A maker of electronic accelerator pedals needs an end-of-line test station. One operator sets a finished pedal in it by hand. The station works the pedal through its travel, records force, angle and both sensor voltages, and then presses the pad down and lets go at once, to catch a pedal that returns slowly. A good pedal gets a label. A bad one must go where it is counted and cannot be picked up by mistake. Today this is done with a hand gauge, which gives a different curve for each operator.

The station stands indoors in an assembly line, is rolled in through a double door 1.5 m wide, and must suit other pedals of the same family after a short set-up.

The present pedal is given. Its foot sits on a flat face and has two holes, 10 and 8 mm, 74 mm apart. Its pivot lies 22 mm above that face, its housing is 72 mm high and its pad face passes 90 mm from the pivot. The plant's label printer (252 × 412 × 258 mm) and a 19 inch monitor must be carried.

| Target or limit | Value |
|---|---|
| Yearly volume | 12 stations |
| Build cost, parts and labour | about €20,000 |
| Width × depth, all fittings, doors shut | up to 1,350 × 1,300 mm |
| Height | up to 2,100 mm |
| Mass | up to 320 kg |
| Pedal's seat above the floor | up to 1,050 mm |
| Force on the pad | up to 200 N |
| Pressing point, from the pivot | 160 to 190 mm |
| Pedal travel | 18° |
| Angle reading | steps of 0.02° or finer |
| Slow return to be caught | longer than 0.2 s |
| Operator leaning on the front edge | 500 N, under 1 mm sag |
| Supply | 230 V, 940 W; air at 5.5 bar |
| Safety | ISO 13849-1 category 3, ISO 13855; front open for loading |

# The design

**Pressing a pad that turns**

The force curve is the product here, so I start at the pad. At the brief's limit, 200 N acts at most 190 mm from the pivot, so the torque stays below 200 × 0.19 = 38 N m.

A straight pusher is the cheap answer, but the pad turns 18° under it and the tip drags along the face, which puts friction into the curve. I use an arm that swings about the pedal's own pivot. Its roller then stays at one place on the pad, and arm angle is pedal angle. The stack must put the pivot on the axis: 20 mm fixture plate, 61 mm nest and the pedal's 22 mm make 103 mm, the axis height above the steel table plate.

The arm can't also test the return. At the 90°/s I allow it, it needs 18/90 = 0.2 s to clear the travel, as long as the fault I am looking for. A second servo axis would strain the cost aim, so an air cylinder does this job from above. It meets the pad after about 78 mm of its 125 mm stroke. Going up at 600 mm/s it clears the remaining 47 mm in 0.08 s. Bore 25 at 0.55 MPa gives 270 N before friction; I rate it at 245 N.

**Turning the arm**

A 400 W servo with 1.27 N m, a 50:1 planetary reducer and about 90% efficiency give 57 N m. Tests are limited to 45 N m. Mounted in line with the axis, motor and reducer are 268 mm long, but the left pedestal's outer face is only 212 mm from the cabinet's side. They would stick out through the guard. So they hang under the table and drive up through it with a toothed belt, 30 mm wide, 1:1 on 30-tooth pulleys.

A friction hub in the lower pulley slips at 60 N m. On the 38.2 mm pitch radius that is 1.6 kN of belt pull, against a 2.4 kN belt. With the roller's present setting the pad force has a lever of 120 mm, so slip also caps the pad at 500 N. At the brief's pressing points the lever is longer and the force lower.

Each 20 mm stub shaft (C45) runs in two 6204 bearings in a milled 6061 pedestal. Each pedestal stands on one pin, so it can line up with its mate before it is screwed down. Only the left arm is driven; the right one follows through a 16 mm hardened crossbar. A load cell joins each arm to that bar, so nothing bypasses them and their sum holds wherever the pedal stands along the roller. The undriven arm can take little load itself, so the left cell may see nearly all of the 500 N. That is why each is rated at 500 N. The cells slide in grooves in the arms to set the roller's radius from 150 to 220 mm. At 150 mm slip allows 60/0.111 = 540 N, so the hub must then be set to 55 N m.

A 10,000-line encoder sits on the right shaft and reads the arm, not the motor. Inductive switches trip 1° beyond the 145° range, and urethane stops follow at 2.5°.

**Holding the pedal**

A round and a diamond pin of unequal size let the pedal seat one way only. At slip, the pad force tips the housing about its rear edge with up to 53 N m. A bought toggle clamp set to 700 N, 88 mm from that edge, holds 62 N m. A switch under its handle blocks the test until the clamp is past centre.

**Cabinet and table**

At 12 a year no die pays. A welded frame would need a jig, machining and paint. Slotted aluminium profile needs a saw, a drill and a tap, and takes every panel and bracket in its slots. Size follows from the leaning load: 500 N in the middle of a 980 mm rail sags a 60 mm profile about 0.3 mm, but a 40 mm one about 1.6 mm. The cabinet gets 60, the guard 40 and its doors 30.

The table is 7.94 mm steel plate under a bonded 0.91 mm stainless skin. Axis, fixture and column stand on the bare plate through openings in the skin, so no glue line enters the measured stack. Panels are laser-cut, mostly folded, and powder-coated, with inside bends of about one sheet thickness. The force-carrying blocks are milled from 6061 and designed around plain drilled and tapped faces. Rejects go through a 198 × 126 mm slot in a red panel, past an optical sensor, into a partitioned bay. It is emptied through the cabinet's right side. Left open, the 410 × 620 mm there would let anyone pick up a reject by mistake, which the brief rules out, so a red steel door with a key lock closes it. It stays locked while the station runs.

**Hands and an open front**

With a stopping time of 0.1 s, ISO 13855 asks 200 mm between a fine light curtain and the moving parts. At its longest setting the arm swings out past the front guard posts, so a curtain on those posts fails. I use a two-hand control, for which the rule gives 1600 × 0.1 + 250 = 410 mm. It stands on a plate ahead of the left post. Torque and air supply are on only while both buttons are held. Acrylic panes close the other sides, and the six doors have coded switches.

A double check block traps the cylinder's air when supply fails: 227 N under the piston holds a slide that weighs 11 N.

**Leads, assembly, service**

The tip cell's lead has a loop long enough for the stroke, ending at a screwed clip. The arm cells' leads loop flat beside the arms and cross to the frame at the axis. The head's tubes and leads run down beside the column in one bundle. Electrics sit on a tray behind a screwed-on rear panel.

The frame goes up first, then floor, computer, front panels and table. The swing unit is set on its pins, the gear motor is hung, and the flangeless lower pulley slides into the slack belt, which a jack screw tensions. A worn belt comes off the same way, once the left cover, the belt guard and the switch plate are off. Fixture, slide, guard and wiring follow. The reject bay's door is hung last, because the red panel's screws go in through its opening. Calibration with weights, setting the slip hub and measuring the stopping time finish the build.

**Check against the brief**

- Volume of 12: met; every made part comes from stock or sheet without dies.
- Cost: not costed; parts and labour must be added up against €20,000 before release. Stock profile, the air cylinder and bought drive parts serve it.
- Width and depth: met, about 1,210 × 1,140 mm over brackets, leads, knobs and two-hand desk, of 1,350 × 1,300 mm. It fits the 1.5 m door.
- Height: met, about 1,900 of 2,100 mm.
- Mass: the budget is 240 kg, but the groups add up to an estimated 278 kg. That is over my budget and under the 320 kg limit; to be weighed.
- Seat height: met, 939 of 1,050 mm.
- Pad force: met. 38 N m is needed, 45 allowed and 57 available; the slide gives 245 N.
- Pressing point: met. The setting covers about 143 to 216 mm, though this pedal's pad ends at 194 mm.
- Travel: met. With the roller at the 190 mm point, the pedal's stop comes at about 143° of 145°, which is tight.
- Angle steps: met, 360/40,000 = 0.009° against 0.02°. Crossbar and cells flex, though, so at 200 N the reading may be off by around 0.1°. This must be tested and mapped at calibration.
- Slow return: to be tested. The slide clears in 0.08 s and can't time anything quicker.
- Leaning: met, 0.3 mm against 1 mm.
- Supply: met. Computer 250, monitor 20, printer 90, servo 400, control supply 120 and pedal supply 60 make 940 W before losses. At 90°/s the servo gives only 1.27 × 78.5 = 100 W, which leaves 300 W for them. The cylinder is sized at 5.5 bar.
- Printer and monitor: met, on a 260 × 430 mm shelf and a VESA arm.
- Records, label and rejects: not shown. Signals and printer are wired to the computer; its program must still store force, angle and both voltages, label only good pedals and block the next test until a bad one is counted.
- Safety: not met for others near the front, and to be tested for the operator. The buttons lie only a little beyond 410 mm, so stopping time must be measured on each station. The two-hand control protects only the operator, and in an assembly line others can reach the front. So before release every station needs a light curtain as well, and it must stand well ahead of the brackets provided: at least 200 mm from the arm's longest sweep, with the gaps beside, below and above it closed. The sweep ends about 40 mm behind the table's front edge, so the curtain belongs at least 160 mm ahead of that edge. Still to be worked out are the frame that carries it there, and closures that leave drawer, start button and two-hand desk in use and the pedal within reach. The model doesn't have the curtain or these closures. Nor is category 3 proven: inputs have two channels, but the outputs' second channel and fault detection must be worked out.

Two more trade-offs: the slide meets the pad at a slant, so only the arm gives the force curve. The factor between cell reading and pad force changes with the radius setting and needs recalibrating each time. That leaves the brief's short set-up for other pedals open: it must be timed, and stored factors for fixed radii worked out.

design.py (build123d, millimetres) builds the pieces and their assembly, and ends with product, the parts list, where each made piece names the folder of its shop programs. Its other words: bodies: what moves as one, the first standing still; joins: how the copies of a body hold; joints: a tree, each at 0 in the pose drawn; stops: copies that meet at the end of a range; loops: pins that close a linkage; couples: gears, screws, belts and cables; followers: pushed along until they touch; cables: drawn only; order: each copy with the way it comes from, and how far; show: about six seconds of the product at work; yearly: how many are made in a year; spec: the ratings, loads, sizes and flows of such a product; drives: what moves each axis; tools: tool points with their payload; unit: two parts of one bought reducer or screw. Part 1 of 6:

FILE: design.py
"""Accelerator pedal performance test station: profile cabinet, guard, servo swing arm, air press slide and pedal fixture."""

from collections import defaultdict
from contextlib import contextmanager
from math import acos, asin, atan2, cos, degrees, hypot, radians, sin, tan

from build123d import *


UP, DOWN, LEFT, RIGHT, FRONT, REAR = (Vector(*v) for v in ((0, 0, 1), (0, 0, -1), (-1, 0, 0), (1, 0, 0), (0, -1, 0), (0, 1, 0)))
CUT = Mode.SUBTRACT
PITCH = {3: 0.5, 4: 0.7, 5: 0.8, 6: 1, 8: 1.25, 10: 1.5, 12: 1.75}  # ISO 261 coarse threads
CLEAR = {3: 3.4, 4: 4.5, 5: 5.5, 6: 6.6, 8: 9, 10: 11}  # ISO 273 medium clearance holes
COUNTERBORE = {6: (11, 7), 8: (15, 9)}  # diameter and depth for ISO 4762 heads
SLIP, DOWEL_PRESS, DOWEL_SLIP = 0.02, 7.98, 8.02  # play of reamed seats, and the holes for 8 mm dowels and pin heads
PIN_SHANK, PIN_HEAD, PIN_NOSE, PIN_LAND, PIN_PRESS, PIN_ROOM = (6, 7), 9, 4, 1.8, 5.98, 12  # shouldered locating pins, their press hole, and the depth of their holes
LEAD_IN = 0.5
THIN, SHEET, FIRM, STOUT, HEAVY = 0.91, 1.21, 1.52, 1.9, 2.66  # sheet gauges
CLINCH = {3: (4.2, 6.35, 1.5), 4: (5.4, 7.9, 2)}  # self-clinching nuts: hole, body and height

# Aluminium profiles, slot 8
BASE_BAR, GUARD_BAR, LIGHT_BAR = 60, 40, 30
SLOT_W, LIP, CORE_D, BAR_EDGE_R = 8.2, 2.2, 6.8, 2
SLOT_ROW = 15  # slots and cores of the 60 profile lie this far each side of its middle
CAVITY = {BASE_BAR: (8.25, 5.2, 9), GUARD_BAR: (10, 8.2, 13), LIGHT_BAR: (8.25, 5.2, 9)}  # half width, depth of its side, depth of its floor
HEAD_DEPTH = {BASE_BAR: 39, GUARD_BAR: 13, LIGHT_BAR: 9}  # an end screw's head bears on the last core that it crosses
END_TAP, END_HOLE, END_HEAD = 26, 8.5, 14  # M8 end screws: hole depth, cross hole, head pocket
KEY_HOLE = 6.5  # lets a hexagon key through a post to a side rail's screw
PANE_T, PANE_SLOT, PANE_BITE = 5, 5.3, 6

# Cabinet
WIDTH, DEPTH, BASE_Z, POST_L = 1100, 950, 110, 740
FRAME_TOP = BASE_Z + POST_L
LOW_Z, MID_Z, HIGH_Z = BASE_Z + BASE_BAR / 2, 690, FRAME_TOP - BASE_BAR / 2
RAIL_L, SIDE_L = WIDTH - 2 * BASE_BAR, DEPTH - 2 * BASE_BAR
BAY_Z0, BAY_Z1, BAND_Z0, BAND_Z1 = BASE_Z + BASE_BAR, MID_Z - BASE_BAR / 2, MID_Z + BASE_BAR / 2, FRAME_TOP - BASE_BAR
MULLION_X, DRAWER_BAY = 635, 450
SHORT_X = (WIDTH / 2 - (DRAWER_BAY + BASE_BAR) / 2, WIDTH / 2 + (DRAWER_BAY + BASE_BAR) / 2)
SIDE_MULLION_Y, CROSS_Y = 500, 565
BRACKET_LEG, BRACKET_W, BRACKET_T, BRACKET_HOLE = 35, 28, 4, 22
PLATE_T, CASTOR_PLATE_T, SKIRT = 7.94, 12.7, 15
PLATE_TOP = FRAME_TOP + PLATE_T  # axis, fixture and column stand on the bare plate, in openings of its skin
TABLE, SKIN_GAP = PLATE_TOP + THIN, 0.5
FLANGE, PANEL_GAP, CORNER_GAP, PANEL_SCREW = 25, 0.5, 0.5, 90  # panel returns, their play, and their screws from each end
RED_X0 = MULLION_X + BASE_BAR / 2
RED_W, BAY_H, SIDE_H = WIDTH - BASE_BAR - RED_X0, BAY_Z1 - BAY_Z0, BAND_Z1 - BAY_Z0
FILLER_W, BAND_H = SHORT_X[0] - 1.5 * BASE_BAR, BAND_Z1 - BAND_Z0
REJECT_W, REJECT_H, REJECT_Z, CHUTE_L, CHUTE_WING, CHUTE_TAB = 198, 126, 522, 42, 90, 14
EYE_AT, EYE_DROP, EYE_PITCH = 56, 30, 25.4  # reject sensor on the chute's right wall
DOOR_GAP, DOOR_T, DOOR_OPEN = 2, 30, 153
BOLT_T, BOLT_W, BOLT_RAMP, BUFFER_UP = 7, 22, 6.5, 90  # latch bolt, and the buffer that the door shuts on
DOOR_W, DOOR_H = MULLION_X - 1.5 * BASE_BAR - 2 * DOOR_GAP, BAY_H - 2 * DOOR_GAP
BAY_DOOR_W, BAY_DOOR_H = SIDE_MULLION_Y - 1.5 * BASE_BAR - 2 * DOOR_GAP, SIDE_H - 2 * DOOR_GAP  # shuts the reject bay at the right side
DOOR_HINGE_Y, HINGE_L, HINGE_T, HINGE_PITCH = 150, 50, 5, 26
LATCH_IN, LATCH_W, LATCH_H, LATCH_CUT, LATCH_SCREW, LATCH_THROW = 58, 50, 112, (38, 84), 49, 9
LOCK_AT, LOCK_D = (4.5, -29), 16
DRAWER_W, DRAWER_L, DRAWER_H, DRAWER_PULL, DRAWER_PROUD, HANDLE_PITCH = 424, 370, 52, 250, 12, 96
DRAWER_Z = (BAND_Z0 + BAND_Z1) / 2
RUNNER_Y, RUNNER_L, RUNNER_T, RUNNER_SCREWS = 4, 350, 13, (110, 300)  # runners 12.7 thick want 12.7 to 13.5 of side space
HANGER_Y, HANGER_L, HANGER_FOOT, HANGER_SCREWS = 209, 290, 30, 110
BUTTON_X, BUTTON_Z, BUTTON_BOX, BUTTON_OFF, BUTTON_PITCH, LID_SCREW_PCD = 679, 802, 68, 6, 44, 76
PARTITION_X, PARTITION_Y, PARTITION_Z0, PARTITION_H = MULLION_X + SLOT_ROW, SIDE_MULLION_Y + SLOT_ROW, BAY_Z0 + 2, 540
BACK_Y, BACK_Z, BACK_H, BACK_RETURN = 725, 480, 380, 18  # the backplate faces the rear panel
REAR_LAP, STIFFENER = 30, (40, 22, 12)  # the rear panel's lap on the frame; width, depth and flange of the floor's hat section

# Guard
GUARD_Y, GUARD_CLEAR, GUARD_GAP = 90, 990, 3
GUARD_L = GUARD_CLEAR + GUARD_BAR
GUARD_SIDE_L, GUARD_RAIL_L = DEPTH - GUARD_Y - 2 * GUARD_BAR, WIDTH - 2 * GUARD_BAR
ROOF_Z, ROOF_T = TABLE + GUARD_CLEAR + GUARD_BAR / 2, 3
SILL_SCREWS = (90, GUARD_SIDE_L / 2, GUARD_SIDE_L - 90)
REAR_DOOR, SIDE_DOOR = (506, GUARD_CLEAR - 2 * GUARD_GAP), (386, GUARD_CLEAR - GUARD_BAR - 2 * GUARD_GAP)
DOOR_SIZES = {"Rear": REAR_DOOR, "Side": SIDE_DOOR}
GUARD_HINGE_Y, GUARD_OPEN, BOX_OPEN, CATCH_OFF = 250, 161, 126.7, 75  # BOX_OPEN: the door that meets the junction box
STRIKE_T, ACTUATOR_T, ACTUATOR_GAP, STRIKE_SCREWS = 5, 10, 1, (-11, 11)  # a door shuts on the strike at its top; the coded actuator at its foot stays clear of the switch
STRIKE_IN = CATCH_OFF - 1 - LIGHT_BAR  # from the end of a door's rail
REAR_CATCH_Y = DEPTH - LIGHT_BAR - ACTUATOR_T - ACTUATOR_GAP - 12
MAST_X, MAST_Y = 573, 725
CURTAIN_Z, CURTAIN_BOX_Z, CURTAIN_NUT_Z = (1055, 1358), 925, (1060, 1120, 1160, 1315, 1455)
DESK_Y, DESK_Z, DESK_W, DESK_L, DESK_T, DESK_SCREWS = -80, 1450, 54, 360, 50, (-50, 50)  # the two-hand desk: its back and its middle, ahead of the left front post
DESK_PLATE_T, DESK_PLATE_H, DESK_PLATE_LAP = 6.35, 130, 15
DESK_BUTTONS, HAND_PITCH = {"Brake button": -55, "Emergency stop": 0, "Reset button": 55}, 290  # ISO 13851: over 260 clear between the hand buttons
SHROUD_D, SHROUD_BORE, SHROUD_H = 50, 44, 34  # only a finger reaches a hand button, 25 below the rim
ROOF_SCREWS = [(x, y) for x in (-400, 0, 400) for y in (-(GUARD_SIDE_L + GUARD_BAR) / 2, (GUARD_SIDE_L + GUARD_BAR) / 2)]

# Printer stand and monitor
STAND_X, STAND_SPAN, STAND_REAR, STAND_LEG = 900, 200, 735, 150
STAND_TOP_L, STAND_FOOT_L = 442, 310
STAND_LEGS, STAND_TIES, STAND_BOLTS = (15, 280), (50, STAND_TOP_L - 15), (75, 235)  # measured from the rear end
STAND_SIDE = (STAND_SPAN + LIGHT_BAR) / 2
SHELF_T, SHELF_L, SHELF_SCREWS = 4.76, 430, [(x, y) for x in (-STAND_SIDE, STAND_SIDE) for y in (-150, 110)]
PRINTER_Y = 300
TABLE_WINDOW = (STAND_X - 75, STAND_X + 75, STAND_REAR - 265, STAND_REAR - 25)  # lightens the table plate inside the stand, where nothing bears on the skin
MONITOR_AT, MONITOR_TILT, MONITOR_BACK, VESA = (811, 445, 1557), 9.5, 48, 100
MOUNT_Z, MOUNT_PITCH = 1590, 150

# Swing axis; in its own frame u points to the rear, v up, and the third axis to the right
AXIS_Y, AXIS_H, MIDDLE_X = 285, 103, 441
AXIS_Z = PLATE_TOP + AXIS_H
SWING = 145
ARM_IN, ARM_T, ARM_HUB_R, ARM_FOOT, ARM_END = 165, 12, 28, 30, 168  # ARM_IN: each arm's inner face from the middle
ROLLER_U, ROLLER_V = -140, -70
RADIUS_RANGE = (-7, 69)
LINK_SCREWS_U, LINK_L, LINK_T, LINK_PAD = (-70, -86), 64, 18, 2
GROOVE_W, GROOVE_PLAY, GROOVE_DEPTH, GROOVE_END, GROOVE_R = 20, 0.06, 2.5, -48, 5  # guides a load cell's pad along the arm
BLOCK, BLOCK_H, BLOCK_SCREW_V, BLOCK_SET = 28, 36, 12.5, 21
BAR_D, ROLLER_D, ROLLER_BORE, ROLLER_HALF, BUSH_D, BUSH_L, BUSH_FLANGE = 16, 22, 17, 126, 18, 12, 1
BAR_HALF, BAR_FLAT, FLAT_L = ARM_IN - LINK_PAD, 7, 10
CLIP_16, CLIP_20 = (15.2, 1.1), (19, 1.3)  # DIN 471 grooves: diameter and width
HUB_D, HUB_T, HUB_PCD, HUB_PIN_R, PILOT_D, PILOT_L = 48, 8, 34, 17.5, 16, 6
JOURNAL, JOURNAL_FIT, SHOULDER_D, SHOULDER_L = 20, 0.01, 26, 7  # journals 20 k6
BEARING_D, BEARING_W, SPACER_L = 47, 14, 7  # 6204, seats 47 H7
PEDESTAL_T, PEDESTAL_R, PEDESTAL_FOOT, PEDESTAL_LIP = 40, 32, 62, 3
PEDESTAL_IN = ARM_IN + ARM_T + HUB_T + SHOULDER_L - PEDESTAL_LIP
PEDESTAL_SCREWS = (-36, -12, 12, 36)  # one pin between them lets each pedestal line up with its shaft
PEDESTAL_X = (MIDDLE_X - PEDESTAL_IN - PEDESTAL_T / 2, MIDDLE_X + PEDESTAL_IN + PEDESTAL_T / 2)
CAP_PCD, PULLEY_GAP = 55, 1  # the pulley runs this far clear of the bearing cap and its screws
BEARING_STACK = 2 * BEARING_W + SPACER_L
CAP_SPIGOT = PEDESTAL_T - PEDESTAL_LIP - BEARING_STACK
CAP_T = SPACER_L - CAP_SPIGOT - PULLEY_GAP
PULLEY_TEETH, PULLEY_R, PULLEY_W, BELT_W, BELT_SPAN = 30, 37.5, 38, 30, 300  # HTD 8M, belt 840 long
PULLEY_X = MIDDLE_X - PEDESTAL_IN - PEDESTAL_LIP - BEARING_STACK - SPACER_L
KEY_W, KEY_L, KEY_SEAT, KEY_TOP = 6, 36, 6.5, 12.8  # DIN 6885 A 6 x 6
FLAG_T, FLAG_L, FLAG_W, FLAG_HUB, FLAG_PIN_R = 8, 58, 20, 18, 26
FLAG_ANGLE = -90 + SWING / 2
END_SCREW_TAP = 22
DRIVE_END = HUB_T + SHOULDER_L + BEARING_STACK + SPACER_L + PULLEY_W + FLAG_T - 1
KEY_AT = HUB_T + SHOULDER_L + BEARING_STACK + SPACER_L + PULLEY_W / 2
STOP_R, BUMPER_D, SENSOR_R, ADJUST = 50, 16, 31, 3  # the stops sit in holes, the limit switches on slots
SENSOR_W, SENSOR_L, SENSOR_T, SENSOR_SCREWS = 10, 30, 6, (10, 19)  # flat switches, whose leads leave along the plate; screws from the sensing spot
SENSOR_PAST, STOP_PAST = 1, 2.5  # degrees beyond each end of the range at which the flag trips a switch, and meets a stop
STOP_LEAD = degrees(asin((FLAG_W + BUMPER_D) / 2 / STOP_R))
SENSOR_LEAD = degrees(asin(FLAG_W / 2 / SENSOR_R))
STOP_ANGLES, SENSOR_ANGLES = ((FLAG_ANGLE + lead, FLAG_ANGLE - SWING - lead) for lead in (STOP_LEAD + STOP_PAST, SENSOR_LEAD + SENSOR_PAST))
SENSOR_SPOTS = [(side * SENSOR_R * cos(radians(SENSOR_ANGLES[0])), SENSOR_R * sin(radians(SENSOR_ANGLES[0]))) for side in (1, -1)]
SWITCH_X, SWITCH_T, SWITCH_W, SWITCH_TOP, SWITCH_SCREWS = 144, 10, 120, 30, (-40, 0, 40)
MOTOR_X, MOTOR_PLATE_T, MOTOR_PLATE_W, REDUCER_PCD, REDUCER_PILOT, REDUCER_L, SERVO_PCD = 209, 15, 116, 100, 80, 118, 70
HUB_SCREW = (11, 4, REDUCER_L - 13)  # across the slit of the reducer's input collar
JACK_BLOCK, JACK_V, JACK_SCREWS, JACK_L = (40, 24, 24), 120, (-10, 10), 55  # the screw that tensions the belt
LEAD_CLIP_AT = (8, -42)
BELT_GUARD_X, BELT_GUARD_SCREWS = 155, (-35, 35)
HANGER_BLOCK, HANGER_BOLTS, TENSION = (92, 40, 30), (-24, 24), 5
ENCODER_SHAFT, ENCODER_OFF, ENCODER_PCD, TETHER_SCREWS = 12, 9, 48, [(26, -70), (26, -83)]
ENCODER_END, TETHER_V, TETHER_U, TETHER_W = 101, -62, (-16, 20), 2  # the leaf that keeps the encoder's case from turning
SLIP_SLEEVE, SLIP_LINING, SLIP_WEB = 40, 58, (22, 30)  # the slip hub in the lower pulley
LEFT_COVER_X, LEFT_COVER_W, RIGHT_COVER_X, RIGHT_COVER_W, COVER_FOOT = 129, 125, 628, 94, 16
LEFT_COVER = [(-67, 0), (-67, 138), (-35, 158), (30, 158), (80, 130), (80, 0)]  # outside, from the axis and the table
RIGHT_COVER, RIGHT_COVER_R = [(-70, 0.5), (-21, 148), (48, 148), (119, 0)], 10
LEFT_COVER_SCREWS = [(LEFT_COVER[0][0] - 10, x) for x in (17, 62.5, 108)] + [(LEFT_COVER[-1][0] + 10, x) for x in (70, 108)]
RIGHT_COVER_SCREWS = [(RIGHT_COVER[-1][0] + 10, x) for x in (14, 47, 80)]
AMPLIFIER_AT, AMPLIFIER_SCREWS = 30, (60, 110)
BELT_WINDOW = (PULLEY_X - PULLEY_W / 2 - 3, AXIS_Y, 46, 96)

# Fixture; x and y from the middle and the swing axis
FIXTURE_W, FIXTURE_Y, FIXTURE_T = 260, (-105, 107), 20
FIXTURE_SCREWS, FIXTURE_DOWELS = [(x, y) for x in (-108, 108) for y in (-86, 87)], [(-108, 45), (108, -45)]
FIXTURE_WINDOW, FIXTURE_SLOT = (-48, 47, 30, 92), (-111, -7, 28, 14)
NEST_H, NEST_STEP, NEST_SPARE = 61, 17, (22, -64)
NEST = [(-29, -90), (61, -90), (93, -60), (93, 52), (-29, 52)]
NEST_CORNER, NEST_STEP_SCREW = (1, -63), (-16, -78)
NEST_SCREWS, NEST_DOWELS = [(30, -70), (75, -10), (20, 34), (75, 34)], [(-15, -20), (50, 10)]
PEDAL_PINS, PEDAL_PIN_D = [(-4, -38), (-4, 36)], (10, 8)  # a round and a diamond pin; unequal, so that a pedal goes on one way only
NEST_Z = PLATE_TOP + FIXTURE_T + NEST_H
CLAMP_AT, CLAMP_POST, CLAMP_POST_H, CLAMP_BOLTS = (51, -40), 36, 50, (-9, 9)
CLAMP_SCREWS = [(x, y) for x in (-11, 11) for y in (-13, 13)]
CLAMP_A, CLAMP_B, CLAMP_C, CLAMP_D, CLAMP_REACH, CLAMP_OPEN = (-12, 34), (-12, 48), (8.6, 37.6), (18, 34), -55, 138  # rivets: bar, handle, link, base; the handle's turn on the bar, which then stands upright
CLAMP_SQUEEZE = 1.5
CLAMP_HEEL, CLAMP_SWITCH_AT, CLAMP_SWITCH_GAP, CLAMP_SWITCH_L = 27, (40, 0, 12), 0.3, 22  # the switch opens once the handle's heel lifts 0.7; dead centre is 1.6 up
PEDAL_X, PEDAL_H, PEDAL_TRAVEL, PAD_ANGLE, PAD_OFF, PAD_SPAN, PAD_W = -34, 72, 18, 45, 90, (88, 172), 38

# Column and press slide; the head's own frame has x to the right, n to the rear and s up the slide, from the tip's axis on the shelf
COLUMN_X, COLUMN_Y, COLUMN_T, COLUMN_L, COLUMN_H, COLUMN_SCREWS = 574, 480, 24, 110, 157, (-40, 0, 40)
CAPITAL_X, CAPITAL_W, CAPITAL_L, CAPITAL_T = 570, 84, 130, 16
FOOT_X, FOOT_W, FOOT_T, FOOT_SLOTS, FOOT_SLOT_L, FOOT_SLOT_W, FOOT_SCREW_Y = 530, 72, 22, (32, 46, 60), 70, 7, 20
FOOT_SCREWS = [(FOOT_SLOTS[0], -FOOT_SCREW_Y), (FOOT_SLOTS[2], -FOOT_SCREW_Y), (FOOT_SLOTS[1], FOOT_SCREW_Y)]
UPRIGHT_T, UPRIGHT_L, UPRIGHT_H, UPRIGHT_R, UPRIGHT_SCREWS = 20, 120, 160, 20, (-25, 10, 45)
SWEEP_ROOM, TILT_RELIEF_S = 18, (-200, -232)  # upright and tilting plate stand back from the roller's widest sweep
UPRIGHT_Z = PLATE_TOP + COLUMN_H + CAPITAL_T + FOOT_T
HEAD_AT, HEAD_TILT, TILT_RANGE, STROKE = (414, 271, 1340), 17, 10, 125
TILT_T, TILT_N, TILT_S, TILT_PIVOT, TILT_CLAMP_R = 16, (82, 207), (-290, 44), (157, -205), 65
TILT_X = FOOT_X - TILT_T - HEAD_AT[0]
HEAD_BLOCK_T, HEAD_BLOCK_N, HEAD_BLOCK_H, HEAD_SLOTS, HEAD_BOLTS_S, HEAD_SCREWS = 26, (52, 177), 74, (107, 157), (-42, -74), (67, 132, 167)
HEAD_SPARES_S, TILT_SPARES_S = (-66, -78), (0, -105)
HEAD_SLOT_S = (HEAD_BOLTS_S[1] - 20, TILT_S[1] - 18)
HEAD_SHELF_T, CYLINDER_AT, GAUGE_AT, ROD_AT, STOP_AT = 16, (16, 0), (6, 36), [(-18, -20), (-18, 20)], (-36, 0)
ROD_D, ROD_SEAT, ROD_TAP, GUIDE_D, GUIDE_L = 12, 5, 17, 18, 46
STOP_ROD_L, STOP_ROD_HOLE = 220, 9.8  # the stop rod stays right through the shelf at the top of the stroke
TOOL_S, TOOL_T, YOKE_S, YOKE_T = -52, 20, 168, 13
CELL_L, TIP_D, TIP_L, TIP_R, LEAD_POST_AT = 20, 20, 40, 6, (-22, 0)
TIP_LEAD_D, P_CLIP_OFF, P_CLIP_T, P_CLIP_TAP = 3.5, 9, 2, 10  # screwed clips for the tip cell's lead
BLOCK_CLIP_AT, PLATE_CLIP_AT = (169, -84), (195, -60)  # their screws: at the end of the working loop, and of the bow for the height setting

# Ways through the table: middle and hole diameter
GROMMETS = [(632, 490, 40), (690, 620, 40), (700, 330, 20), (550, 850, 20), (1020, 80, 20), (150, 396, 20)]
BUNDLE_AT, BUNDLE_R = (631.5, 446, 1116), 10.5  # the tie round the head's tubes and leads
SMALL_GROMMETS = [(x, y, END_HOLE) for x, y in ((136, AXIS_Y), (68, 400), (WIDTH - 68, 400))]  # limit switches, left and right door switches

# Electrics on the backplate, from its middle as seen from the rear
DIN_X, DIN_L, DIN_Y, DIN_SCREWS = 270, 360, (90, -110), (-168, 168)
SERVO_DRIVE_AT, SERVO_DRIVE_PITCH = (20, 70), 160
FILTER_AT, FILTER_PITCH = (20, -120), 86
SUPPLY_AT, SUPPLY_PITCH = (-130, 80), 170
BOARD_AT, BOARD_SIZE, BOARD_T, BOARD_POST = (-140, -110), (160, 90), 1.6, 10
BOARD_HOLES = [(x, y) for x in (-75, -25, 25, 75) for y in (-40, 40)]
BOARD_PLUGS = {"J1": (-61, 37), "J2": (-43, 37), "J3": (-8, 37), "J4": (55, 37), "J5": (-50, -37), "J6": (50, -37), "J7": (0, -37)}  # 24 V, enable, valve, pedal supply, commands, pedal, readings
VALVE_AT, VALVE_PITCH = (-320, 90), 36
CHECK_AT, CHECK_PITCH, CHECK_T, CHECK_LINES, CHECK_ROW, CHARGE_PORT = (-380, -40), 28, 20, (-18, 18), 10, (-36, 0)  # the pilot check block: its rod-side line comes first, with a port for the pre-charge switch
EARTH_AT, EARTH_PITCH, TABLE_EARTH_AT, REAR_EARTH_AT = (380, -168), 90, (120, 800), (300, 230)
FLOOR_EARTH_AT, DOOR_EARTH_AT, STUD_HOLE = (200, 820), (-60, 15), 4.2
COMPUTER_AT, COMPUTER_FEET = (470, 400), [(x, y) for x in (-98, 98) for y in (-150, 150)]
# Fittings in the side panels: y and z
ISOLATOR_AT, VENT_AT, FAN_AT, FAN_PITCH = (800, 735), (600, 330), (700, 640), 105
PANEL_EARTH_AT = (720, 705)
GLANDS_AT = [(800, 260), (400, 640), (200, 745), (620, 700), (290, 730)]  # mains, air, pedal lead, air unit's lead, two-hand desk's lead
AIR_UNIT_Y = 520


# ---------------------------------------------------------------- features

def polar(r, angle, centre=(0, 0)):
    return centre[0] + r * cos(radians(angle)), centre[1] + r * sin(radians(angle))


def ring(pcd, count, start=45):
    return [polar(pcd / 2, start + 360 * k / count) for k in range(count)]


def level(points, z):
    return [(p[0], p[1], z) for p in points]


def outline(corners):
    """A sketch through corners (x, y) or (x, y, radius)."""
    if sum(a[0] * b[1] - a[1] * b[0] for a, b in zip(corners, [*corners[1:], corners[0]])) < 0:
        corners = corners[::-1]
    with BuildSketch() as sketch:
        Polygon(*[c[:2] for c in corners], align=None)
        for x, y, radius in (c for c in corners if len(c) > 2 and c[2]):
            fillet(sketch.vertices().sort_by_distance((x, y, 0))[0], radius)
    return sketch.sketch


def oblong(x0, x1, y0, y1, radius=0):
    return [(x0, y0, radius), (x1, y0, radius), (x1, y1, radius), (x0, y1, radius)]


def strip(line, t, radii=None):
    """The section of folded sheet that lies to the left of line; inside radii are one thickness unless given by corner number."""
    line, near, far = [Vector(*p) for p in line], [], []
    for k, p in enumerate(line):
        before = (p - line[k - 1] if k else line[1] - p).normalized()
        after = (line[k + 1] - p).normalized() if k < len(line) - 1 else before
        turn, r = before.cross(after).Z, (radii or {}).get(k, t)
        q = p + UP.cross(before + after) * (t / (1 + before.dot(after)))
        near.append((p.X, p.Y, 0 if abs(turn) < 1e-6 else r + t * (turn > 0)))
        far.append((q.X, q.Y, 0 if abs(turn) < 1e-6 else r + t * (turn < 0)))
    return near + far[::-1]


def prism(sketch, z0, z1, plane=Plane.XY, mode=Mode.ADD):
    """Extrudes a sketch, or a list of corners, from z0 to z1 of a plane."""
    sketch = outline(sketch) if isinstance(sketch, list) else sketch
    extrude([plane.offset(z0).location * face for face in sketch.faces()], amount=z1 - z0, dir=plane.z_dir, mode=mode)


def slab(x0, x1, y0, y1, z0, z1, radius=0, mode=Mode.ADD):
    prism(oblong(x0, x1, y0, y1, radius), z0, z1, mode=mode)


def boss(points, way, d, length, mode=Mode.ADD):
    """Round bosses that stand on points."""
    with Locations(*[Plane(origin=p, z_dir=way) for p in points]):
        Cylinder(d / 2, length, align=(Align.CENTER, Align.CENTER, Align.MIN), mode=mode)


def holes(points, way, d, depth):
    boss(points, way, d, depth, CUT)


def counterbored(points, way, size, depth):
    holes(points, way, CLEAR[size], depth)
    holes(points, way, *COUNTERBORE[size])


def countersunk(points, way, size, depth):
    """For ISO 10642 heads."""
    holes(points, way, CLEAR[size], depth)
    with Locations(*[Plane(origin=p, z_dir=way) for p in points]):
        Cone(1.12 * size, CLEAR[size] / 2, 1.12 * size - CLEAR[size] / 2, align=(Align.CENTER, Align.CENTER, Align.MIN), mode=CUT)


def lead_in(points, way, d, size=LEAD_IN):
    """Chamfers the mouths of holes."""
    with Locations(*[Plane(origin=p, z_dir=way) for p in points]):
        Cone(d / 2 + size, d / 2, size, align=(Align.CENTER, Align.CENTER, Align.MIN), mode=CUT)


def seats(points, way, d, depth, size=LEAD_IN):
    """Close bores with a lead-in."""
    holes(points, way, d, depth)
    lead_in(points, way, d, size)


def pin_seats(points, way, depth):
    """For the shanks of locating pins."""
    seats(points, way, PIN_PRESS, depth, 0.3)


def slots(ends, width):
    """A sketch of straight slots, each between two centres."""
    with BuildSketch() as sketch:
        for a, b in ends:
            with Locations(((a[0] + b[0]) / 2, (a[1] + b[1]) / 2)):
                SlotCenterToCenter(hypot(b[0] - a[0], b[1] - a[1]), width, rotation=degrees(atan2(b[1] - a[1], b[0] - a[0])))
    return sketch.sketch


def arc_slots(radius, angles, half, width, centre=(0, 0)):
    with BuildSketch() as sketch:
        for angle in angles:
            SlotArc(Edge.make_three_point_arc(*[polar(radius, angle + k * half, centre) for k in (-1, 0, 1)]), width)
    return sketch.sketch


def hub_outline(radius, corners):
    """A sketch of a round hub at the origin whose flanks run on to the first and last of the corners, which lie anticlockwise."""
    touch = [polar(radius, degrees(atan2(c[1], c[0]) + side * acos(radius / hypot(*c[:2])))) for c, side in ((corners[0], -1), (corners[-1], 1))]
    web = outline([touch[0], *corners, touch[1]])
    with BuildSketch() as sketch:
        add(web)
        Circle(radius)
    return sketch.sketch


def turned(profile):
    """Revolves corners (radius, z) about the z axis."""
    revolve([Plane.XZ.location * face for face in outline(profile).faces()], Axis.Z)


def hexagon(across, z0, z1, mode=Mode.ADD):
    prism([polar(across / 2 / cos(radians(30)), 60 * k) for k in range(6)], z0, z1, mode=mode)


ALONG_X, ALONG_Y = Plane.YZ, Plane((0, 0, 0), RIGHT, FRONT)  # sketches in (y, z) and in (x, z); the second extrudes toward -y


# ---------------------------------------------------------------- profiles

def slot_corners(size, at, mouth=SLOT_W):
    """One T-slot in the face y = size / 2; without a mouth it is a closed chamber."""
    half, side, floor = CAVITY[size]
    right = [(mouth / 2, -1), (mouth / 2, LIP)] * bool(mouth) + [(half, LIP), (half, side), (half - floor + side, floor)]
    return [(at + x, size / 2 - depth) for x, depth in right + [(-x, depth) for x, depth in right[::-1]]]


def bar_section(size, mouths=(SLOT_W,) * 4):
    """mouths: the slots' openings toward +y, -x, -y and +x."""
    rows = (-SLOT_ROW, SLOT_ROW) if size == BASE_BAR else (0,)
    cuts = [outline(slot_corners(size, at, mouth)).rotate(Axis.Z, 90 * k) for k, mouth in enumerate(mouths) for at in rows]
    if size == BASE_BAR:
        arm = [(9, -9), (20.6, -9), (24.6, -5), (28.1, -5), (28.1, 5), (24.6, 5), (20.6, 9)]
        cuts.append(outline([polar(hypot(x, y), degrees(atan2(y, x)) + 90 * k) for k in range(4) for x, y in arm]))
    if size == GUARD_BAR:
        cuts += [outline(oblong(12.2, 18.2, 12.2, 18.2)).rotate(Axis.Z, 90 * k) for k in range(4)]
    with BuildSketch() as sketch:
        RectangleRounded(size, size, BAR_EDGE_R)
        add(cuts, mode=CUT)
        with Locations(*[(x, y) for x in rows for y in rows]):
            Circle(CORE_D / 2, mode=CUT)
    return sketch.sketch


DOOR_MOUTHS = (SLOT_W, 0, 0, PANE_SLOT)
ROWS = (-SLOT_ROW, SLOT_ROW)
CORES = [(x, y) for x in ROWS for y in ROWS]
MIDDLE_CORE = [(0, 0)]
SECTIONS = {"base": (BASE_BAR, bar_section(BASE_BAR)), "guard": (GUARD_BAR, bar_section(GUARD_BAR)), "stand": (LIGHT_BAR, bar_section(LIGHT_BAR)), "door": (LIGHT_BAR, bar_section(LIGHT_BAR, DOOR_MOUTHS))}
POST_JOINTS = [LOW_Z + SLOT_ROW, HIGH_Z - SLOT_ROW, MID_Z + SLOT_ROW]
MULLION_JOINT = MULLION_X - SLOT_ROW - BASE_BAR
SILL_Y = GUARD_Y + GUARD_BAR

# Each bar runs along z: section, length, cores tapped M8 at both ends, and cross holes for end screws (face of the head, across, along)
BARS = {
    "Front post": ("base", POST_L, CORES, [("-X", y, z - BASE_Z) for y in ROWS for z in POST_JOINTS]),
    "Rear post": ("base", POST_L, CORES, [("-X", y, z - BASE_Z) for y in ROWS for z in POST_JOINTS[:2]]),
    "Front bottom rail": ("base", RAIL_L, [(x, SLOT_ROW) for x in ROWS], [("-Y", x, MULLION_JOINT) for x in ROWS]),
    "Front middle rail": ("base", RAIL_L, [(x, SLOT_ROW) for x in ROWS], [("+Y", x, MULLION_JOINT) for x in ROWS] + [("-Y", SLOT_ROW, x + SLOT_ROW - BASE_BAR) for x in SHORT_X]),
    "Front top rail": ("base", RAIL_L, [(x, -SLOT_ROW) for x in ROWS], [("+Y", -SLOT_ROW, x - SLOT_ROW - BASE_BAR) for x in SHORT_X] + [("+X", SLOT_ROW, BUTTON_X - BASE_BAR)]),
    "Rear rail": ("base", RAIL_L, [(x, SLOT_ROW) for x in ROWS], []),
    "Cross rail": ("base", RAIL_L, [], []),
    "Side rail": ("base", SIDE_L, [(x, SLOT_ROW) for x in ROWS], []),
    "Mullion": ("base", BAY_H, [(-SLOT_ROW, y) for y in ROWS], []),
    "Side mullion": ("base", SIDE_H, [], []),
    "Short post": ("base", BAND_H, [(-SLOT_ROW, -SLOT_ROW), (SLOT_ROW, SLOT_ROW)], []),
    "Guard post": ("guard", GUARD_L, [], [("-Y", 0, z) for z in (GUARD_BAR / 2, GUARD_L - GUARD_BAR / 2)]),
    "Guard sill": ("guard", GUARD_SIDE_L, MIDDLE_CORE, [("+Y", 0, z) for z in SILL_SCREWS]),
    "Guard side rail": ("guard", GUARD_SIDE_L, MIDDLE_CORE, [("-X", 0, MAST_Y - SILL_Y)]),
    "Guard rail": ("guard", GUARD_RAIL_L, MIDDLE_CORE, []),
    "Monitor post": ("guard", GUARD_CLEAR, MIDDLE_CORE, []),
    "Rear door stile": ("door", REAR_DOOR[1], [], [("-X", 0, z) for z in (LIGHT_BAR / 2, REAR_DOOR[1] - LIGHT_BAR / 2)]),
    "Side door stile": ("door", SIDE_DOOR[1], [], [("-X", 0, z) for z in (LIGHT_BAR / 2, SIDE_DOOR[1] - LIGHT_BAR / 2)]),
    "Rear door rail": ("door", REAR_DOOR[0] - 2 * LIGHT_BAR, MIDDLE_CORE, []),
    "Side door rail": ("door", SIDE_DOOR[0] - 2 * LIGHT_BAR, MIDDLE_CORE, []),
    "Stand top rail": ("stand", STAND_TOP_L, [], [("+Y", 0, z) for z in STAND_LEGS] + [(side, 0, z) for side in ("+X", "-X") for z in STAND_TIES]),
    "Stand foot rail": ("stand", STAND_FOOT_L, [], [("-Y", 0, z) for z in STAND_LEGS] + [("+Y", 0, z) for z in STAND_BOLTS] + [(side, 0, STAND_FOOT_L - LIGHT_BAR / 2) for side in ("+X", "-X")]),
    "Stand leg": ("stand", STAND_LEG, MIDDLE_CORE, []),
    "Stand tie": ("stand", STAND_SPAN, MIDDLE_CORE, []),
}
KEY_HOLES = {name: [("-Y", x, z) for x in ROWS for z in (SLOT_ROW, POST_L - SLOT_ROW)] for name in ("Front post", "Rear post")}
STRIKE_HOLES = {name: [("+Y", 0, z + dz) for z in (STRIKE_IN, BARS[name][1] - STRIKE_IN) for dz in STRIKE_SCREWS] for name in ("Rear door rail", "Side door rail")}  # at both ends, so that a rail serves above or below
FACES = {"+X": RIGHT, "-X": LEFT, "+Y": REAR, "-Y": FRONT}


def cross_hole(size, face, across, along):
    """Where a cross hole enters its bar."""
    return FACES[face] * (size / 2) + (Vector(0, across, along) if "X" in face else Vector(across, 0, along))


def bar(name):
    kind, length, tapped, crossed = BARS[name]
    size, section = SECTIONS[kind]
    with BuildPart() as part:
        prism(section, 0, length)
        if tapped:
            holes(level(tapped, 0), UP, 8, END_TAP)
            holes(level(tapped, length), DOWN, 8, END_TAP)
        for face in sorted({c[0] for c in crossed}):
            entries = [cross_hole(size, *c) for c in crossed if c[0] == face]
            holes(entries, -FACES[face], END_HOLE, size)
            holes(entries, -FACES[face], END_HEAD, HEAD_DEPTH[size])
        if name in KEY_HOLES:
            holes([cross_hole(size, *c) for c in KEY_HOLES[name]], REAR, KEY_HOLE, size)
        if name in STRIKE_HOLES:
            holes([cross_hole(size, *c) for c in STRIKE_HOLES[name]], FRONT, CLEAR[4], size)
    return part.part


STRIP_HALF = [(4.05, 0), (4.05, 2.25), (4.45, 2.25), (3.9, 4.8), (3.35, 4.8), (3.35, 0.8)]
STRIP_SECTION = STRIP_HALF + [(-x, y) for x, y in STRIP_HALF[::-1]]
DOOR_Z = (BAY_Z0 + BAY_Z1) / 2
STRIPS = {"Post strip": POST_L, "Rail strip": RAIL_L, "Short strip": BAND_H, "Lower hinge strip": DOOR_Z - DOOR_HINGE_Y - HINGE_L / 2 - BASE_Z,
          "Middle hinge strip": 2 * DOOR_HINGE_Y - HINGE_L, "Upper hinge strip": FRAME_TOP - DOOR_Z - DOOR_HINGE_Y - HINGE_L / 2}


def cover_strip(name):
    with BuildPart() as part:
        prism(STRIP_SECTION, 0, STRIPS[name])
    return part.part


def make_front_post():
    return bar("Front post")


def make_rear_post():
    return bar("Rear post")


def make_front_bottom_rail():
    return bar("Front bottom rail")


def make_front_middle_rail():
    return bar("Front middle rail")


def make_front_top_rail():
    return bar("Front top rail")


def make_rear_rail():
    return bar("Rear rail")


def make_cross_rail():
    return bar("Cross rail")


def make_side_rail():
    return bar("Side rail")


def make_mullion():
    return bar("Mullion")


def make_side_mullion():
    return bar("Side mullion")


def make_short_post():
    return bar("Short post")


def make_guard_post():
    return bar("Guard post")


def make_guard_sill():
    return bar("Guard sill")


def make_guard_side_rail():
    return bar("Guard side rail")


def make_guard_rail():
    return bar("Guard rail")


def make_monitor_post():
    return bar("Monitor post")


def make_rear_door_stile():
    return bar("Rear door stile")


def make_side_door_stile():
    return bar("Side door stile")


def make_rear_door_rail():
    return bar("Rear door rail")


def make_side_door_rail():
    return bar("Side door rail")


def make_stand_top_rail():
    return bar("Stand top rail")


def make_stand_foot_rail():
    return bar("Stand foot rail")


def make_stand_leg():
    return bar("Stand leg")


def make_stand_tie():
    return bar("Stand tie")


def make_post_strip():
    return cover_strip("Post strip")


def make_rail_strip():
    return cover_strip("Rail strip")


def make_short_strip():
    return cover_strip("Short strip")


def make_lower_hinge_strip():
    return cover_strip("Lower hinge strip")


def make_middle_hinge_strip():
    return cover_strip("Middle hinge strip")


def make_upper_hinge_strip():
    return cover_strip("Upper hinge strip")


# ---------------------------------------------------------------- table

def on_fixture(points):
    return [(MIDDLE_X + x, AXIS_Y + y) for x, y in points]


POST_XY = [(x, y) for x in (BASE_BAR / 2, WIDTH - BASE_BAR / 2) for y in (BASE_BAR / 2, DEPTH - BASE_BAR / 2)]
INNER_SLOT = BASE_BAR / 2 + SLOT_ROW
TABLE_CORNER_SCREWS = [(x, y) for x in (INNER_SLOT, WIDTH - INNER_SLOT) for y in (INNER_SLOT, DEPTH - INNER_SLOT)]
TABLE_SLOT_SCREWS = [(x, BASE_BAR / 2 - SLOT_ROW, RIGHT) for x in (250, WIDTH - 250)]
TABLE_SLOT_SCREWS += [(WIDTH / 2, DEPTH - INNER_SLOT, RIGHT), (INNER_SLOT, DEPTH / 2, REAR), (WIDTH - INNER_SLOT, DEPTH / 2, REAR), (350, CROSS_Y - SLOT_ROW, RIGHT), (700, CROSS_Y - SLOT_ROW, RIGHT)]
HANGER_X = (WIDTH / 2 - DRAWER_BAY / 2, WIDTH / 2 + DRAWER_BAY / 2)
HANGER_SPOTS = [(x + side * 18, HANGER_Y + y) for x, side in zip(HANGER_X, (-1, 1)) for y in (-HANGER_SCREWS, HANGER_SCREWS)]
SILL_SPOTS = [(x, SILL_Y + y) for x in (GUARD_BAR / 2, WIDTH - GUARD_BAR / 2) for y in SILL_SCREWS]
STAND_SPOTS = [(STAND_X + x, STAND_REAR - y) for x in (-STAND_SIDE, STAND_SIDE) for y in STAND_BOLTS]
COVER_SPOTS = [(LEFT_COVER_X + x, AXIS_Y + u) for u, x in LEFT_COVER_SCREWS] + [(RIGHT_COVER_X + x, AXIS_Y + u) for u, x in RIGHT_COVER_SCREWS]
REAR_CATCH_SPOTS = [(WIDTH / 2 + x, REAR_CATCH_Y) for x in (-CATCH_OFF, CATCH_OFF)]
PEDESTAL_SPOTS = [(x, AXIS_Y + u) for x in PEDESTAL_X for u in PEDESTAL_SCREWS]
COLUMN_SPOTS = [(COLUMN_X, COLUMN_Y + y) for y in COLUMN_SCREWS]
SWITCH_SPOTS = [(SWITCH_X + SWITCH_T / 2, AXIS_Y + u) for u in SWITCH_SCREWS]
TABLE_PINS = [[(x, AXIS_Y) for x in PEDESTAL_X], on_fixture(FIXTURE_DOWELS)]  # each pair a round and a diamond pin
TABLE_TAPPED = {4: COVER_SPOTS, 6: REAR_CATCH_SPOTS, 8: SILL_SPOTS + STAND_SPOTS}
TABLE_CLEARED = {5: SWITCH_SPOTS, 8: PEDESTAL_SPOTS + COLUMN_SPOTS}
SKIN_OPENINGS = [(SWITCH_X, PEDESTAL_X[0] + PEDESTAL_T / 2, AXIS_Y - PEDESTAL_FOOT, AXIS_Y + PEDESTAL_FOOT),
                 (PEDESTAL_X[1] - PEDESTAL_T / 2, PEDESTAL_X[1] + PEDESTAL_T / 2, AXIS_Y - PEDESTAL_FOOT, AXIS_Y + PEDESTAL_FOOT),
                 (MIDDLE_X - FIXTURE_W / 2, MIDDLE_X + FIXTURE_W / 2, AXIS_Y + FIXTURE_Y[0], AXIS_Y + FIXTURE_Y[1]),
                 (COLUMN_X - COLUMN_T / 2, COLUMN_X + COLUMN_T / 2, COLUMN_Y - COLUMN_L / 2, COLUMN_Y + COLUMN_L / 2)]


def table_ways(t, room=0):
    """The openings that plate and skin share."""
    holes([(MAST_X, MAST_Y, 0)], UP, CLEAR[8], t)
    for x, y, d in GROMMETS + SMALL_GROMMETS:
        holes([(x, y, 0)], UP, d + room, t)


def make_table_plate():
    x, y, w, l = BELT_WINDOW
    with BuildPart() as part:
        slab(0, WIDTH, 0, DEPTH, 0, PLATE_T, BAR_EDGE_R)
        table_ways(PLATE_T)
        slab(x - w / 2, x + w / 2, y - l / 2, y + l / 2, 0, PLATE_T, 5, CUT)
        slab(*TABLE_WINDOW, 0, PLATE_T, 20, CUT)
        for size, spots in TABLE_CLEARED.items():
            holes(level(spots, 0), UP, CLEAR[size], PLATE_T)
        for size, spots in TABLE_TAPPED.items():
            holes(level(spots, 0), UP, size, PLATE_T)
        holes(level(on_fixture(FIXTURE_SCREWS), 0), UP, 8, PLATE_T)
        holes(level(HANGER_SPOTS, 0), UP, 6, PLATE_T)
        holes(level([TABLE_EARTH_AT], 0), UP, 4, PLATE_T)
        pin_seats(level(sum(TABLE_PINS, []), PLATE_T), DOWN, PLATE_T)
        countersunk(level(TABLE_CORNER_SCREWS, PLATE_T), DOWN, 8, PLATE_T)
        countersunk(level(TABLE_SLOT_SCREWS, PLATE_T), DOWN, 6, PLATE_T)
    return part.part


def make_table_skin():
    out = 2 * THIN + CORNER_GAP
    with BuildPart() as part:
        prism(strip([(WIDTH + out, THIN - SKIRT), (WIDTH + out, THIN), (-out, THIN), (-out, THIN - SKIRT)], THIN), -DEPTH, 0, ALONG_Y)
        prism(strip([(DEPTH + out, THIN - SKIRT), (DEPTH + out, THIN), (-out, THIN), (-out, THIN - SKIRT)], THIN), 0, WIDTH, ALONG_X)
        table_ways(THIN, 1.5)
        for size, spots in TABLE_TAPPED.items():
            holes(level(spots, 0), UP, CLEAR[size], THIN)
        holes(level(TABLE_CORNER_SCREWS, 0), UP, 19, THIN)  # the plate's screws stay in reach
        holes(level(TABLE_SLOT_SCREWS, 0), UP, 14.5, THIN)
        for x0, x1, y0, y1 in SKIN_OPENINGS:
            slab(x0 - SKIN_GAP, x1 + SKIN_GAP, y0 - SKIN_GAP, y1 + SKIN_GAP, 0, THIN, SKIN_GAP, CUT)
    return part.part


CASTOR_SCREWS = [(-SLOT_ROW, -SLOT_ROW), (SLOT_ROW, SLOT_ROW)]


def make_castor_plate():
    with BuildPart() as part:
        slab(-BASE_BAR / 2, BASE_BAR / 2, -BASE_BAR / 2, BASE_BAR / 2, 0, CASTOR_PLATE_T, BAR_EDGE_R)
        holes([(0, 0, 0)], UP, 12, CASTOR_PLATE_T)
        countersunk(level(CASTOR_SCREWS, 0), UP, 8, CASTOR_PLATE_T)
    return part.part


# ---------------------------------------------------------------- panels: the face lies on z = 0, the returns point to +z

def pan(w, h, depth, t):
    end = 2 * t + CORNER_GAP
    prism(strip([(-w / 2, depth), (-w / 2, 0), (w / 2, 0), (w / 2, depth)], t), -h / 2 + end, h / 2 - end, ALONG_Y)
    prism(strip([(-h / 2, depth), (-h / 2, 0), (h / 2, 0), (h / 2, depth)], t), -w / 2 + end, w / 2 - end, ALONG_X)


# Width, height and gauge of the panels that are screwed through their side returns into the profile slots
PANELS = {"Filler panel": (FILLER_W, BAND_H, SHEET), "Reject panel": (RED_W, BAY_H, SHEET), "Left panel": (SIDE_L, SIDE_H, THIN),
          "Right panel": (DEPTH - 1.5 * BASE_BAR - SIDE_MULLION_Y, SIDE_H, THIN), "Floor panel": (RAIL_L, SIDE_L, SHEET)}
SIDE_Z = (BAY_Z0 + BAND_Z1) / 2
RIGHT_PANEL_Y = DEPTH - BASE_BAR - PANELS["Right panel"][0] / 2


def panel_screws(name):
    h = PANELS[name][1]
    return (0,) if h < 2 * PANEL_SCREW else (PANEL_SCREW - h / 2, h / 2 - PANEL_SCREW)


def panel(name):
    w, h, t = PANELS[name]
    pan(w - 2 * PANEL_GAP, h - 2 * PANEL_GAP, FLANGE, t)
    holes([(-w / 2, y, SLOT_ROW) for y in panel_screws(name)], RIGHT, CLEAR[6], w)


def on_left(spot):
    return spot[0] - DEPTH / 2, spot[1] - SIDE_Z


def on_right(spot):
    return RIGHT_PANEL_Y - spot[0], spot[1] - SIDE_Z


def fan_screws(centre):
    return [(centre[0] + x, centre[1] + y) for x in (-FAN_PITCH / 2, FAN_PITCH / 2) for y in (-FAN_PITCH / 2, FAN_PITCH / 2)]

def air_way(centre, t):
    prism(slots([((centre[0] - half, centre[1] + y), (centre[0] + half, centre[1] + y)) for y in range(-42, 43, 12) for half in [min(48, (54 ** 2 - y * y) ** 0.5)]], 7), 0, t, mode=CUT)
    holes(level(fan_screws(centre), 0), UP, CLEAR[4], t)


def make_filler_panel():
    with BuildPart() as part:
        panel("Filler panel")
    return part.part


def make_reject_panel():
    y = DOOR_Z - REJECT_Z
    with BuildPart() as part:
        panel("Reject panel")
        slab(-REJECT_W / 2, REJECT_W / 2, y - REJECT_H / 2, y + REJECT_H / 2, 0, SHEET, 2, CUT)
    return part.part


def make_left_panel():
    with BuildPart() as part:
        panel("Left panel")
        holes([(*on_left(ISOLATOR_AT), 0)], UP, 22.5, THIN)  # IEC 60947-5-1, 22 mm
        holes(level(map(on_left, GLANDS_AT), 0), UP, 16.2, THIN)
        holes([(*on_left(PANEL_EARTH_AT), 0)], UP, CLEAR[4], THIN)
        air_way(on_left(VENT_AT), THIN)
    return part.part


REAR_POST_SCREWS = [(x, y) for x in (INNER_SLOT - WIDTH / 2, WIDTH / 2 - INNER_SLOT) for y in (30 - SIDE_H / 2, 0, SIDE_H / 2 - 30)]
REAR_RAIL_SCREWS = [(0, y) for y in (-SIDE_H / 2 - SLOT_ROW, SIDE_H / 2 + SLOT_ROW)]
REAR_STUD = (REAR_EARTH_AT[0] - WIDTH / 2, REAR_EARTH_AT[1] - SIDE_Z)


def make_rear_panel():
    """Screwed on from outside, so that the electrics are reached with a tool only."""
    w, h = RAIL_L / 2 + REAR_LAP, SIDE_H / 2 + REAR_LAP
    with BuildPart() as part:
        slab(-w, w, -h, h, 0, THIN, 5)
        holes(level(REAR_POST_SCREWS + REAR_RAIL_SCREWS, 0), UP, 7.5, THIN)
        holes(level([REAR_STUD], 0), UP, CLEAR[4], THIN)
    return part.part


def make_right_panel():
    with BuildPart() as part:
        panel("Right panel")
        air_way(on_right(FAN_AT), THIN)
    return part.part


FLOOR_STUD = (FLOOR_EARTH_AT[0] - WIDTH / 2, DEPTH / 2 - FLOOR_EARTH_AT[1])


def make_floor_panel():
    with BuildPart() as part:
        panel("Floor panel")
        holes([(COMPUTER_AT[0] + x - WIDTH / 2, DEPTH / 2 - COMPUTER_AT[1] - y, 0) for x, y in COMPUTER_FEET], UP, CLINCH[4][0], SHEET)
        holes(level([FLOOR_STUD], 0), UP, CLEAR[4], SHEET)
    return part.part


def make_floor_stiffener():
    """A hat section under the computer; its flanges lie on z = 0."""
    width, depth, flange = STIFFENER
    half = [(width / 2, depth - THIN), (width / 2, 0), (width / 2 + flange, 0)]
    with BuildPart() as part:
        prism(strip([(-y, z) for y, z in half[::-1]] + half, THIN), 5 - RAIL_L / 2, RAIL_L / 2 - 5, ALONG_X)
    return part.part


def make_reject_chute():
    """A trough behind the slot; its two tabs are spot-welded to the panel, on z = 0."""
    w, h, end = REJECT_W / 2 + SHEET, REJECT_H / 2 + SHEET, 2 * SHEET + 3
    with BuildPart() as part:
        prism(strip([(w, -h), (w, h), (-w, h), (-w, -h)], SHEET), 2 * SHEET + 2, CHUTE_L)
        for side in (-1, 1):
            line = [(side * (w + CHUTE_TAB), 0), (side * (w - SHEET), 0), (side * (w - SHEET), 10)]
            prism(strip(line[::-side], SHEET), end - h, h, ALONG_Y)
        prism([(-h, CHUTE_L), (h - 6, CHUTE_L), (h - 6, CHUTE_WING, 3), (-h, CHUTE_WING, 3)], w - SHEET, w, ALONG_X)
        holes([(w, EYE_DROP + y, EYE_AT) for y in (-EYE_PITCH / 2, EYE_PITCH / 2)], LEFT, CLEAR[3], SHEET)
        holes([(w, EYE_DROP, EYE_AT - 10)], LEFT, 10, SHEET)
    return part.part


PARTITION_SCREWS = (60, 440)


def make_partition():
    x1, y1 = WIDTH - BASE_BAR - PARTITION_X, PARTITION_Y - BASE_BAR
    with BuildPart() as part:
        prism(strip([(x1 - THIN, y1 + 12), (x1 - THIN, y1 - 16), (-16, y1 - 16), (-16, 0), (12, 0)], THIN), 0, PARTITION_H)
        holes([(0, 0, z) for z in PARTITION_SCREWS], REAR, CLEAR[6], THIN)
        holes([(x1, y1, z) for z in PARTITION_SCREWS], LEFT, CLEAR[6], THIN)
        holes([(-16, 60, PARTITION_H - 60)], RIGHT, 20, THIN)
    return part.part


BAY_LID_Z, BAY_LID_SCREWS = PARTITION_Z0 + PARTITION_H, (130, 430)


def make_bay_lid():
    """Lies on the partition and shuts the reject bay off from the drive; z = 0 is its underside."""
    x, z = WIDTH - BASE_BAR, HIGH_Z - SLOT_ROW - BAY_LID_Z
    with BuildPart() as part:
        prism(strip([(PARTITION_X - 18, 0), (x, 0), (x, z + 10)], THIN), 14 - PARTITION_Y, -BASE_BAR - 1, ALONG_Y)
        holes([(x, y, z) for y in BAY_LID_SCREWS], LEFT, CLEAR[6], THIN)
    return part.part


DOOR_HINGE_HOLE = SLOT_ROW + DOOR_GAP / 2


def latched_door(w, h):
    """A pan with the holes for its hinges and its latch."""
    x = w / 2 - LATCH_IN
    pan(w, h, DOOR_T, SHEET)
    holes([(SLOT_ROW - w / 2, y + k * HINGE_PITCH / 2, 0) for y in (-DOOR_HINGE_Y, DOOR_HINGE_Y) for k in (-1, 1)], UP, CLEAR[6], SHEET)
    slab(x - LATCH_CUT[0] / 2, x + LATCH_CUT[0] / 2, -LATCH_CUT[1] / 2, LATCH_CUT[1] / 2, 0, SHEET, 2, CUT)
    holes([(x, y, 0) for y in (-LATCH_SCREW, LATCH_SCREW)], UP, CLEAR[4], SHEET)
    prism(oblong(-BOLT_W / 2 - 1, BOLT_W / 2 + 1, BOLT_Z - 0.6, BOLT_Z + BOLT_T + 0.6, 1), w / 2 - SHEET, w / 2, ALONG_X, CUT)  # guides the bolt


def make_cabinet_door():
    with BuildPart() as part:
        latched_door(DOOR_W, DOOR_H)
        holes([(-DOOR_W / 2, *DOOR_EARTH_AT)], RIGHT, STUD_HOLE, SHEET)
    return part.part


def make_bay_door():
    with BuildPart() as part:
        latched_door(BAY_DOOR_W, BAY_DOOR_H)
    return part.part


BOLT_Z, BOLT_SCREWS = SLOT_ROW - BOLT_T / 2, [(4, -5), (4, 5)]


def make_latch_bolt():
    """Shoots into the mullion's slot; its ramp lets the door be pushed shut."""
    tip = LATCH_IN + LATCH_THROW - 1
    with BuildPart() as part:
        prism([(-4, 0), (tip, 0), (tip, BOLT_T - BOLT_RAMP), (tip - BOLT_RAMP, BOLT_T), (-4, BOLT_T)], -BOLT_W / 2, BOLT_W / 2, ALONG_Y)
        holes(level(BOLT_SCREWS, 0), UP, CLEAR[3], BOLT_T)
    return part.part


def make_drawer_front():
    with BuildPart() as part:
        pan(DRAWER_BAY - 2 * DOOR_GAP, BAND_H - 6, DRAWER_PROUD + 2, SHEET)
        holes([(x, 0, 0) for x in (-HANDLE_PITCH / 2, HANDLE_PITCH / 2)], UP, CLEAR[5], SHEET)
    return part.part


DRAWER_Y = SHEET - DRAWER_PROUD + DRAWER_L / 2


def make_drawer():
    with BuildPart() as part:
        pan(DRAWER_W, DRAWER_L, DRAWER_H, SHEET)
        holes([(x, -DRAWER_L / 2, DRAWER_H / 2) for x in (-HANDLE_PITCH / 2, HANDLE_PITCH / 2)], REAR, CLEAR[5], SHEET)
        holes([(-DRAWER_W / 2, RUNNER_Y + y - DRAWER_Y, DRAWER_H / 2) for y in RUNNER_SCREWS], RIGHT, CLEAR[4], DRAWER_W)
        holes([(0, DRAWER_L / 2, DRAWER_H / 2)], FRONT, 20, SHEET)
    return part.part


def make_drawer_hanger():
    drop = FRAME_TOP - DRAWER_Z
    with BuildPart() as part:
        prism(strip([(0, -drop - 20), (0, 0), (-HANGER_FOOT, 0)], STOUT), -HANGER_L / 2, HANGER_L / 2, ALONG_Y)
        holes([(-18, y, 0) for y in (-HANGER_SCREWS, HANGER_SCREWS)], DOWN, CLEAR[6], STOUT)
        holes([(0, RUNNER_Y + y - HANGER_Y, -drop) for y in RUNNER_SCREWS], LEFT, CLEAR[4], STOUT)
    return part.part


BUTTON_SLOT_Z = HIGH_Z + SLOT_ROW - BUTTON_Z


def make_button_bracket():
    with BuildPart() as part:
        prism(strip([(-BUTTON_BOX, -STOUT), (0, -STOUT), (0, BUTTON_SLOT_Z + 8)], STOUT), -30, 30, ALONG_X)
        holes([(x, 0, BUTTON_SLOT_Z) for x in (-BUTTON_PITCH / 2, BUTTON_PITCH / 2)], FRONT, CLEAR[6], STOUT)
        holes([(x, -BUTTON_OFF - BUTTON_BOX / 2, 0) for x in (-BUTTON_PITCH / 2, BUTTON_PITCH / 2)], DOWN, CLEAR[4], STOUT)
        holes([(0, 0, BUTTON_SLOT_Z)], FRONT, END_HOLE, STOUT)
    return part.part


def make_curtain_bracket():
    with BuildPart() as part:
        prism(strip([(0, 14), (0, -GUARD_BAR / 2), (45, -GUARD_BAR / 2)], HEAVY), -17, 17)
        holes([(0, 0, 0)], RIGHT, CLEAR[6], HEAVY)
        prism(slots([((22, 0), (33, 0))], CLEAR[6]), GUARD_BAR / 2 - HEAVY, GUARD_BAR / 2, ALONG_Y, CUT)
    return part.part


DESK_REACH = GUARD_Y + GUARD_BAR / 2 - DESK_Y + DESK_T / 2


def make_desk_plate():
    """Holds the two-hand desk at its safety distance; x runs forward from the post's slot."""
    with BuildPart() as part:
        slab(-DESK_PLATE_LAP, DESK_REACH + DESK_PLATE_LAP, -DESK_PLATE_H / 2, DESK_PLATE_H / 2, 0, DESK_PLATE_T, 6)
        holes([(x, y, 0) for x in (0, DESK_REACH) for y in DESK_SCREWS], UP, CLEAR[6], DESK_PLATE_T)
    return part.part


def pair(centre, pitch):
    return [(centre[0], centre[1] - pitch / 2), (centre[0], centre[1] + pitch / 2)]


BACK_REACH = DEPTH - INNER_SLOT - BACK_Y + FIRM
BACK_SCREWS = (-150, 150)
DIN_SPOTS = [(DIN_X + x, y) for y in DIN_Y for x in DIN_SCREWS]
EARTH_SPOTS = [(EARTH_AT[0] + x, EARTH_AT[1]) for x in (-EARTH_PITCH / 2, EARTH_PITCH / 2)]
BOARD_SPOTS = [(BOARD_AT[0] + x, BOARD_AT[1] + y) for x, y in BOARD_HOLES]
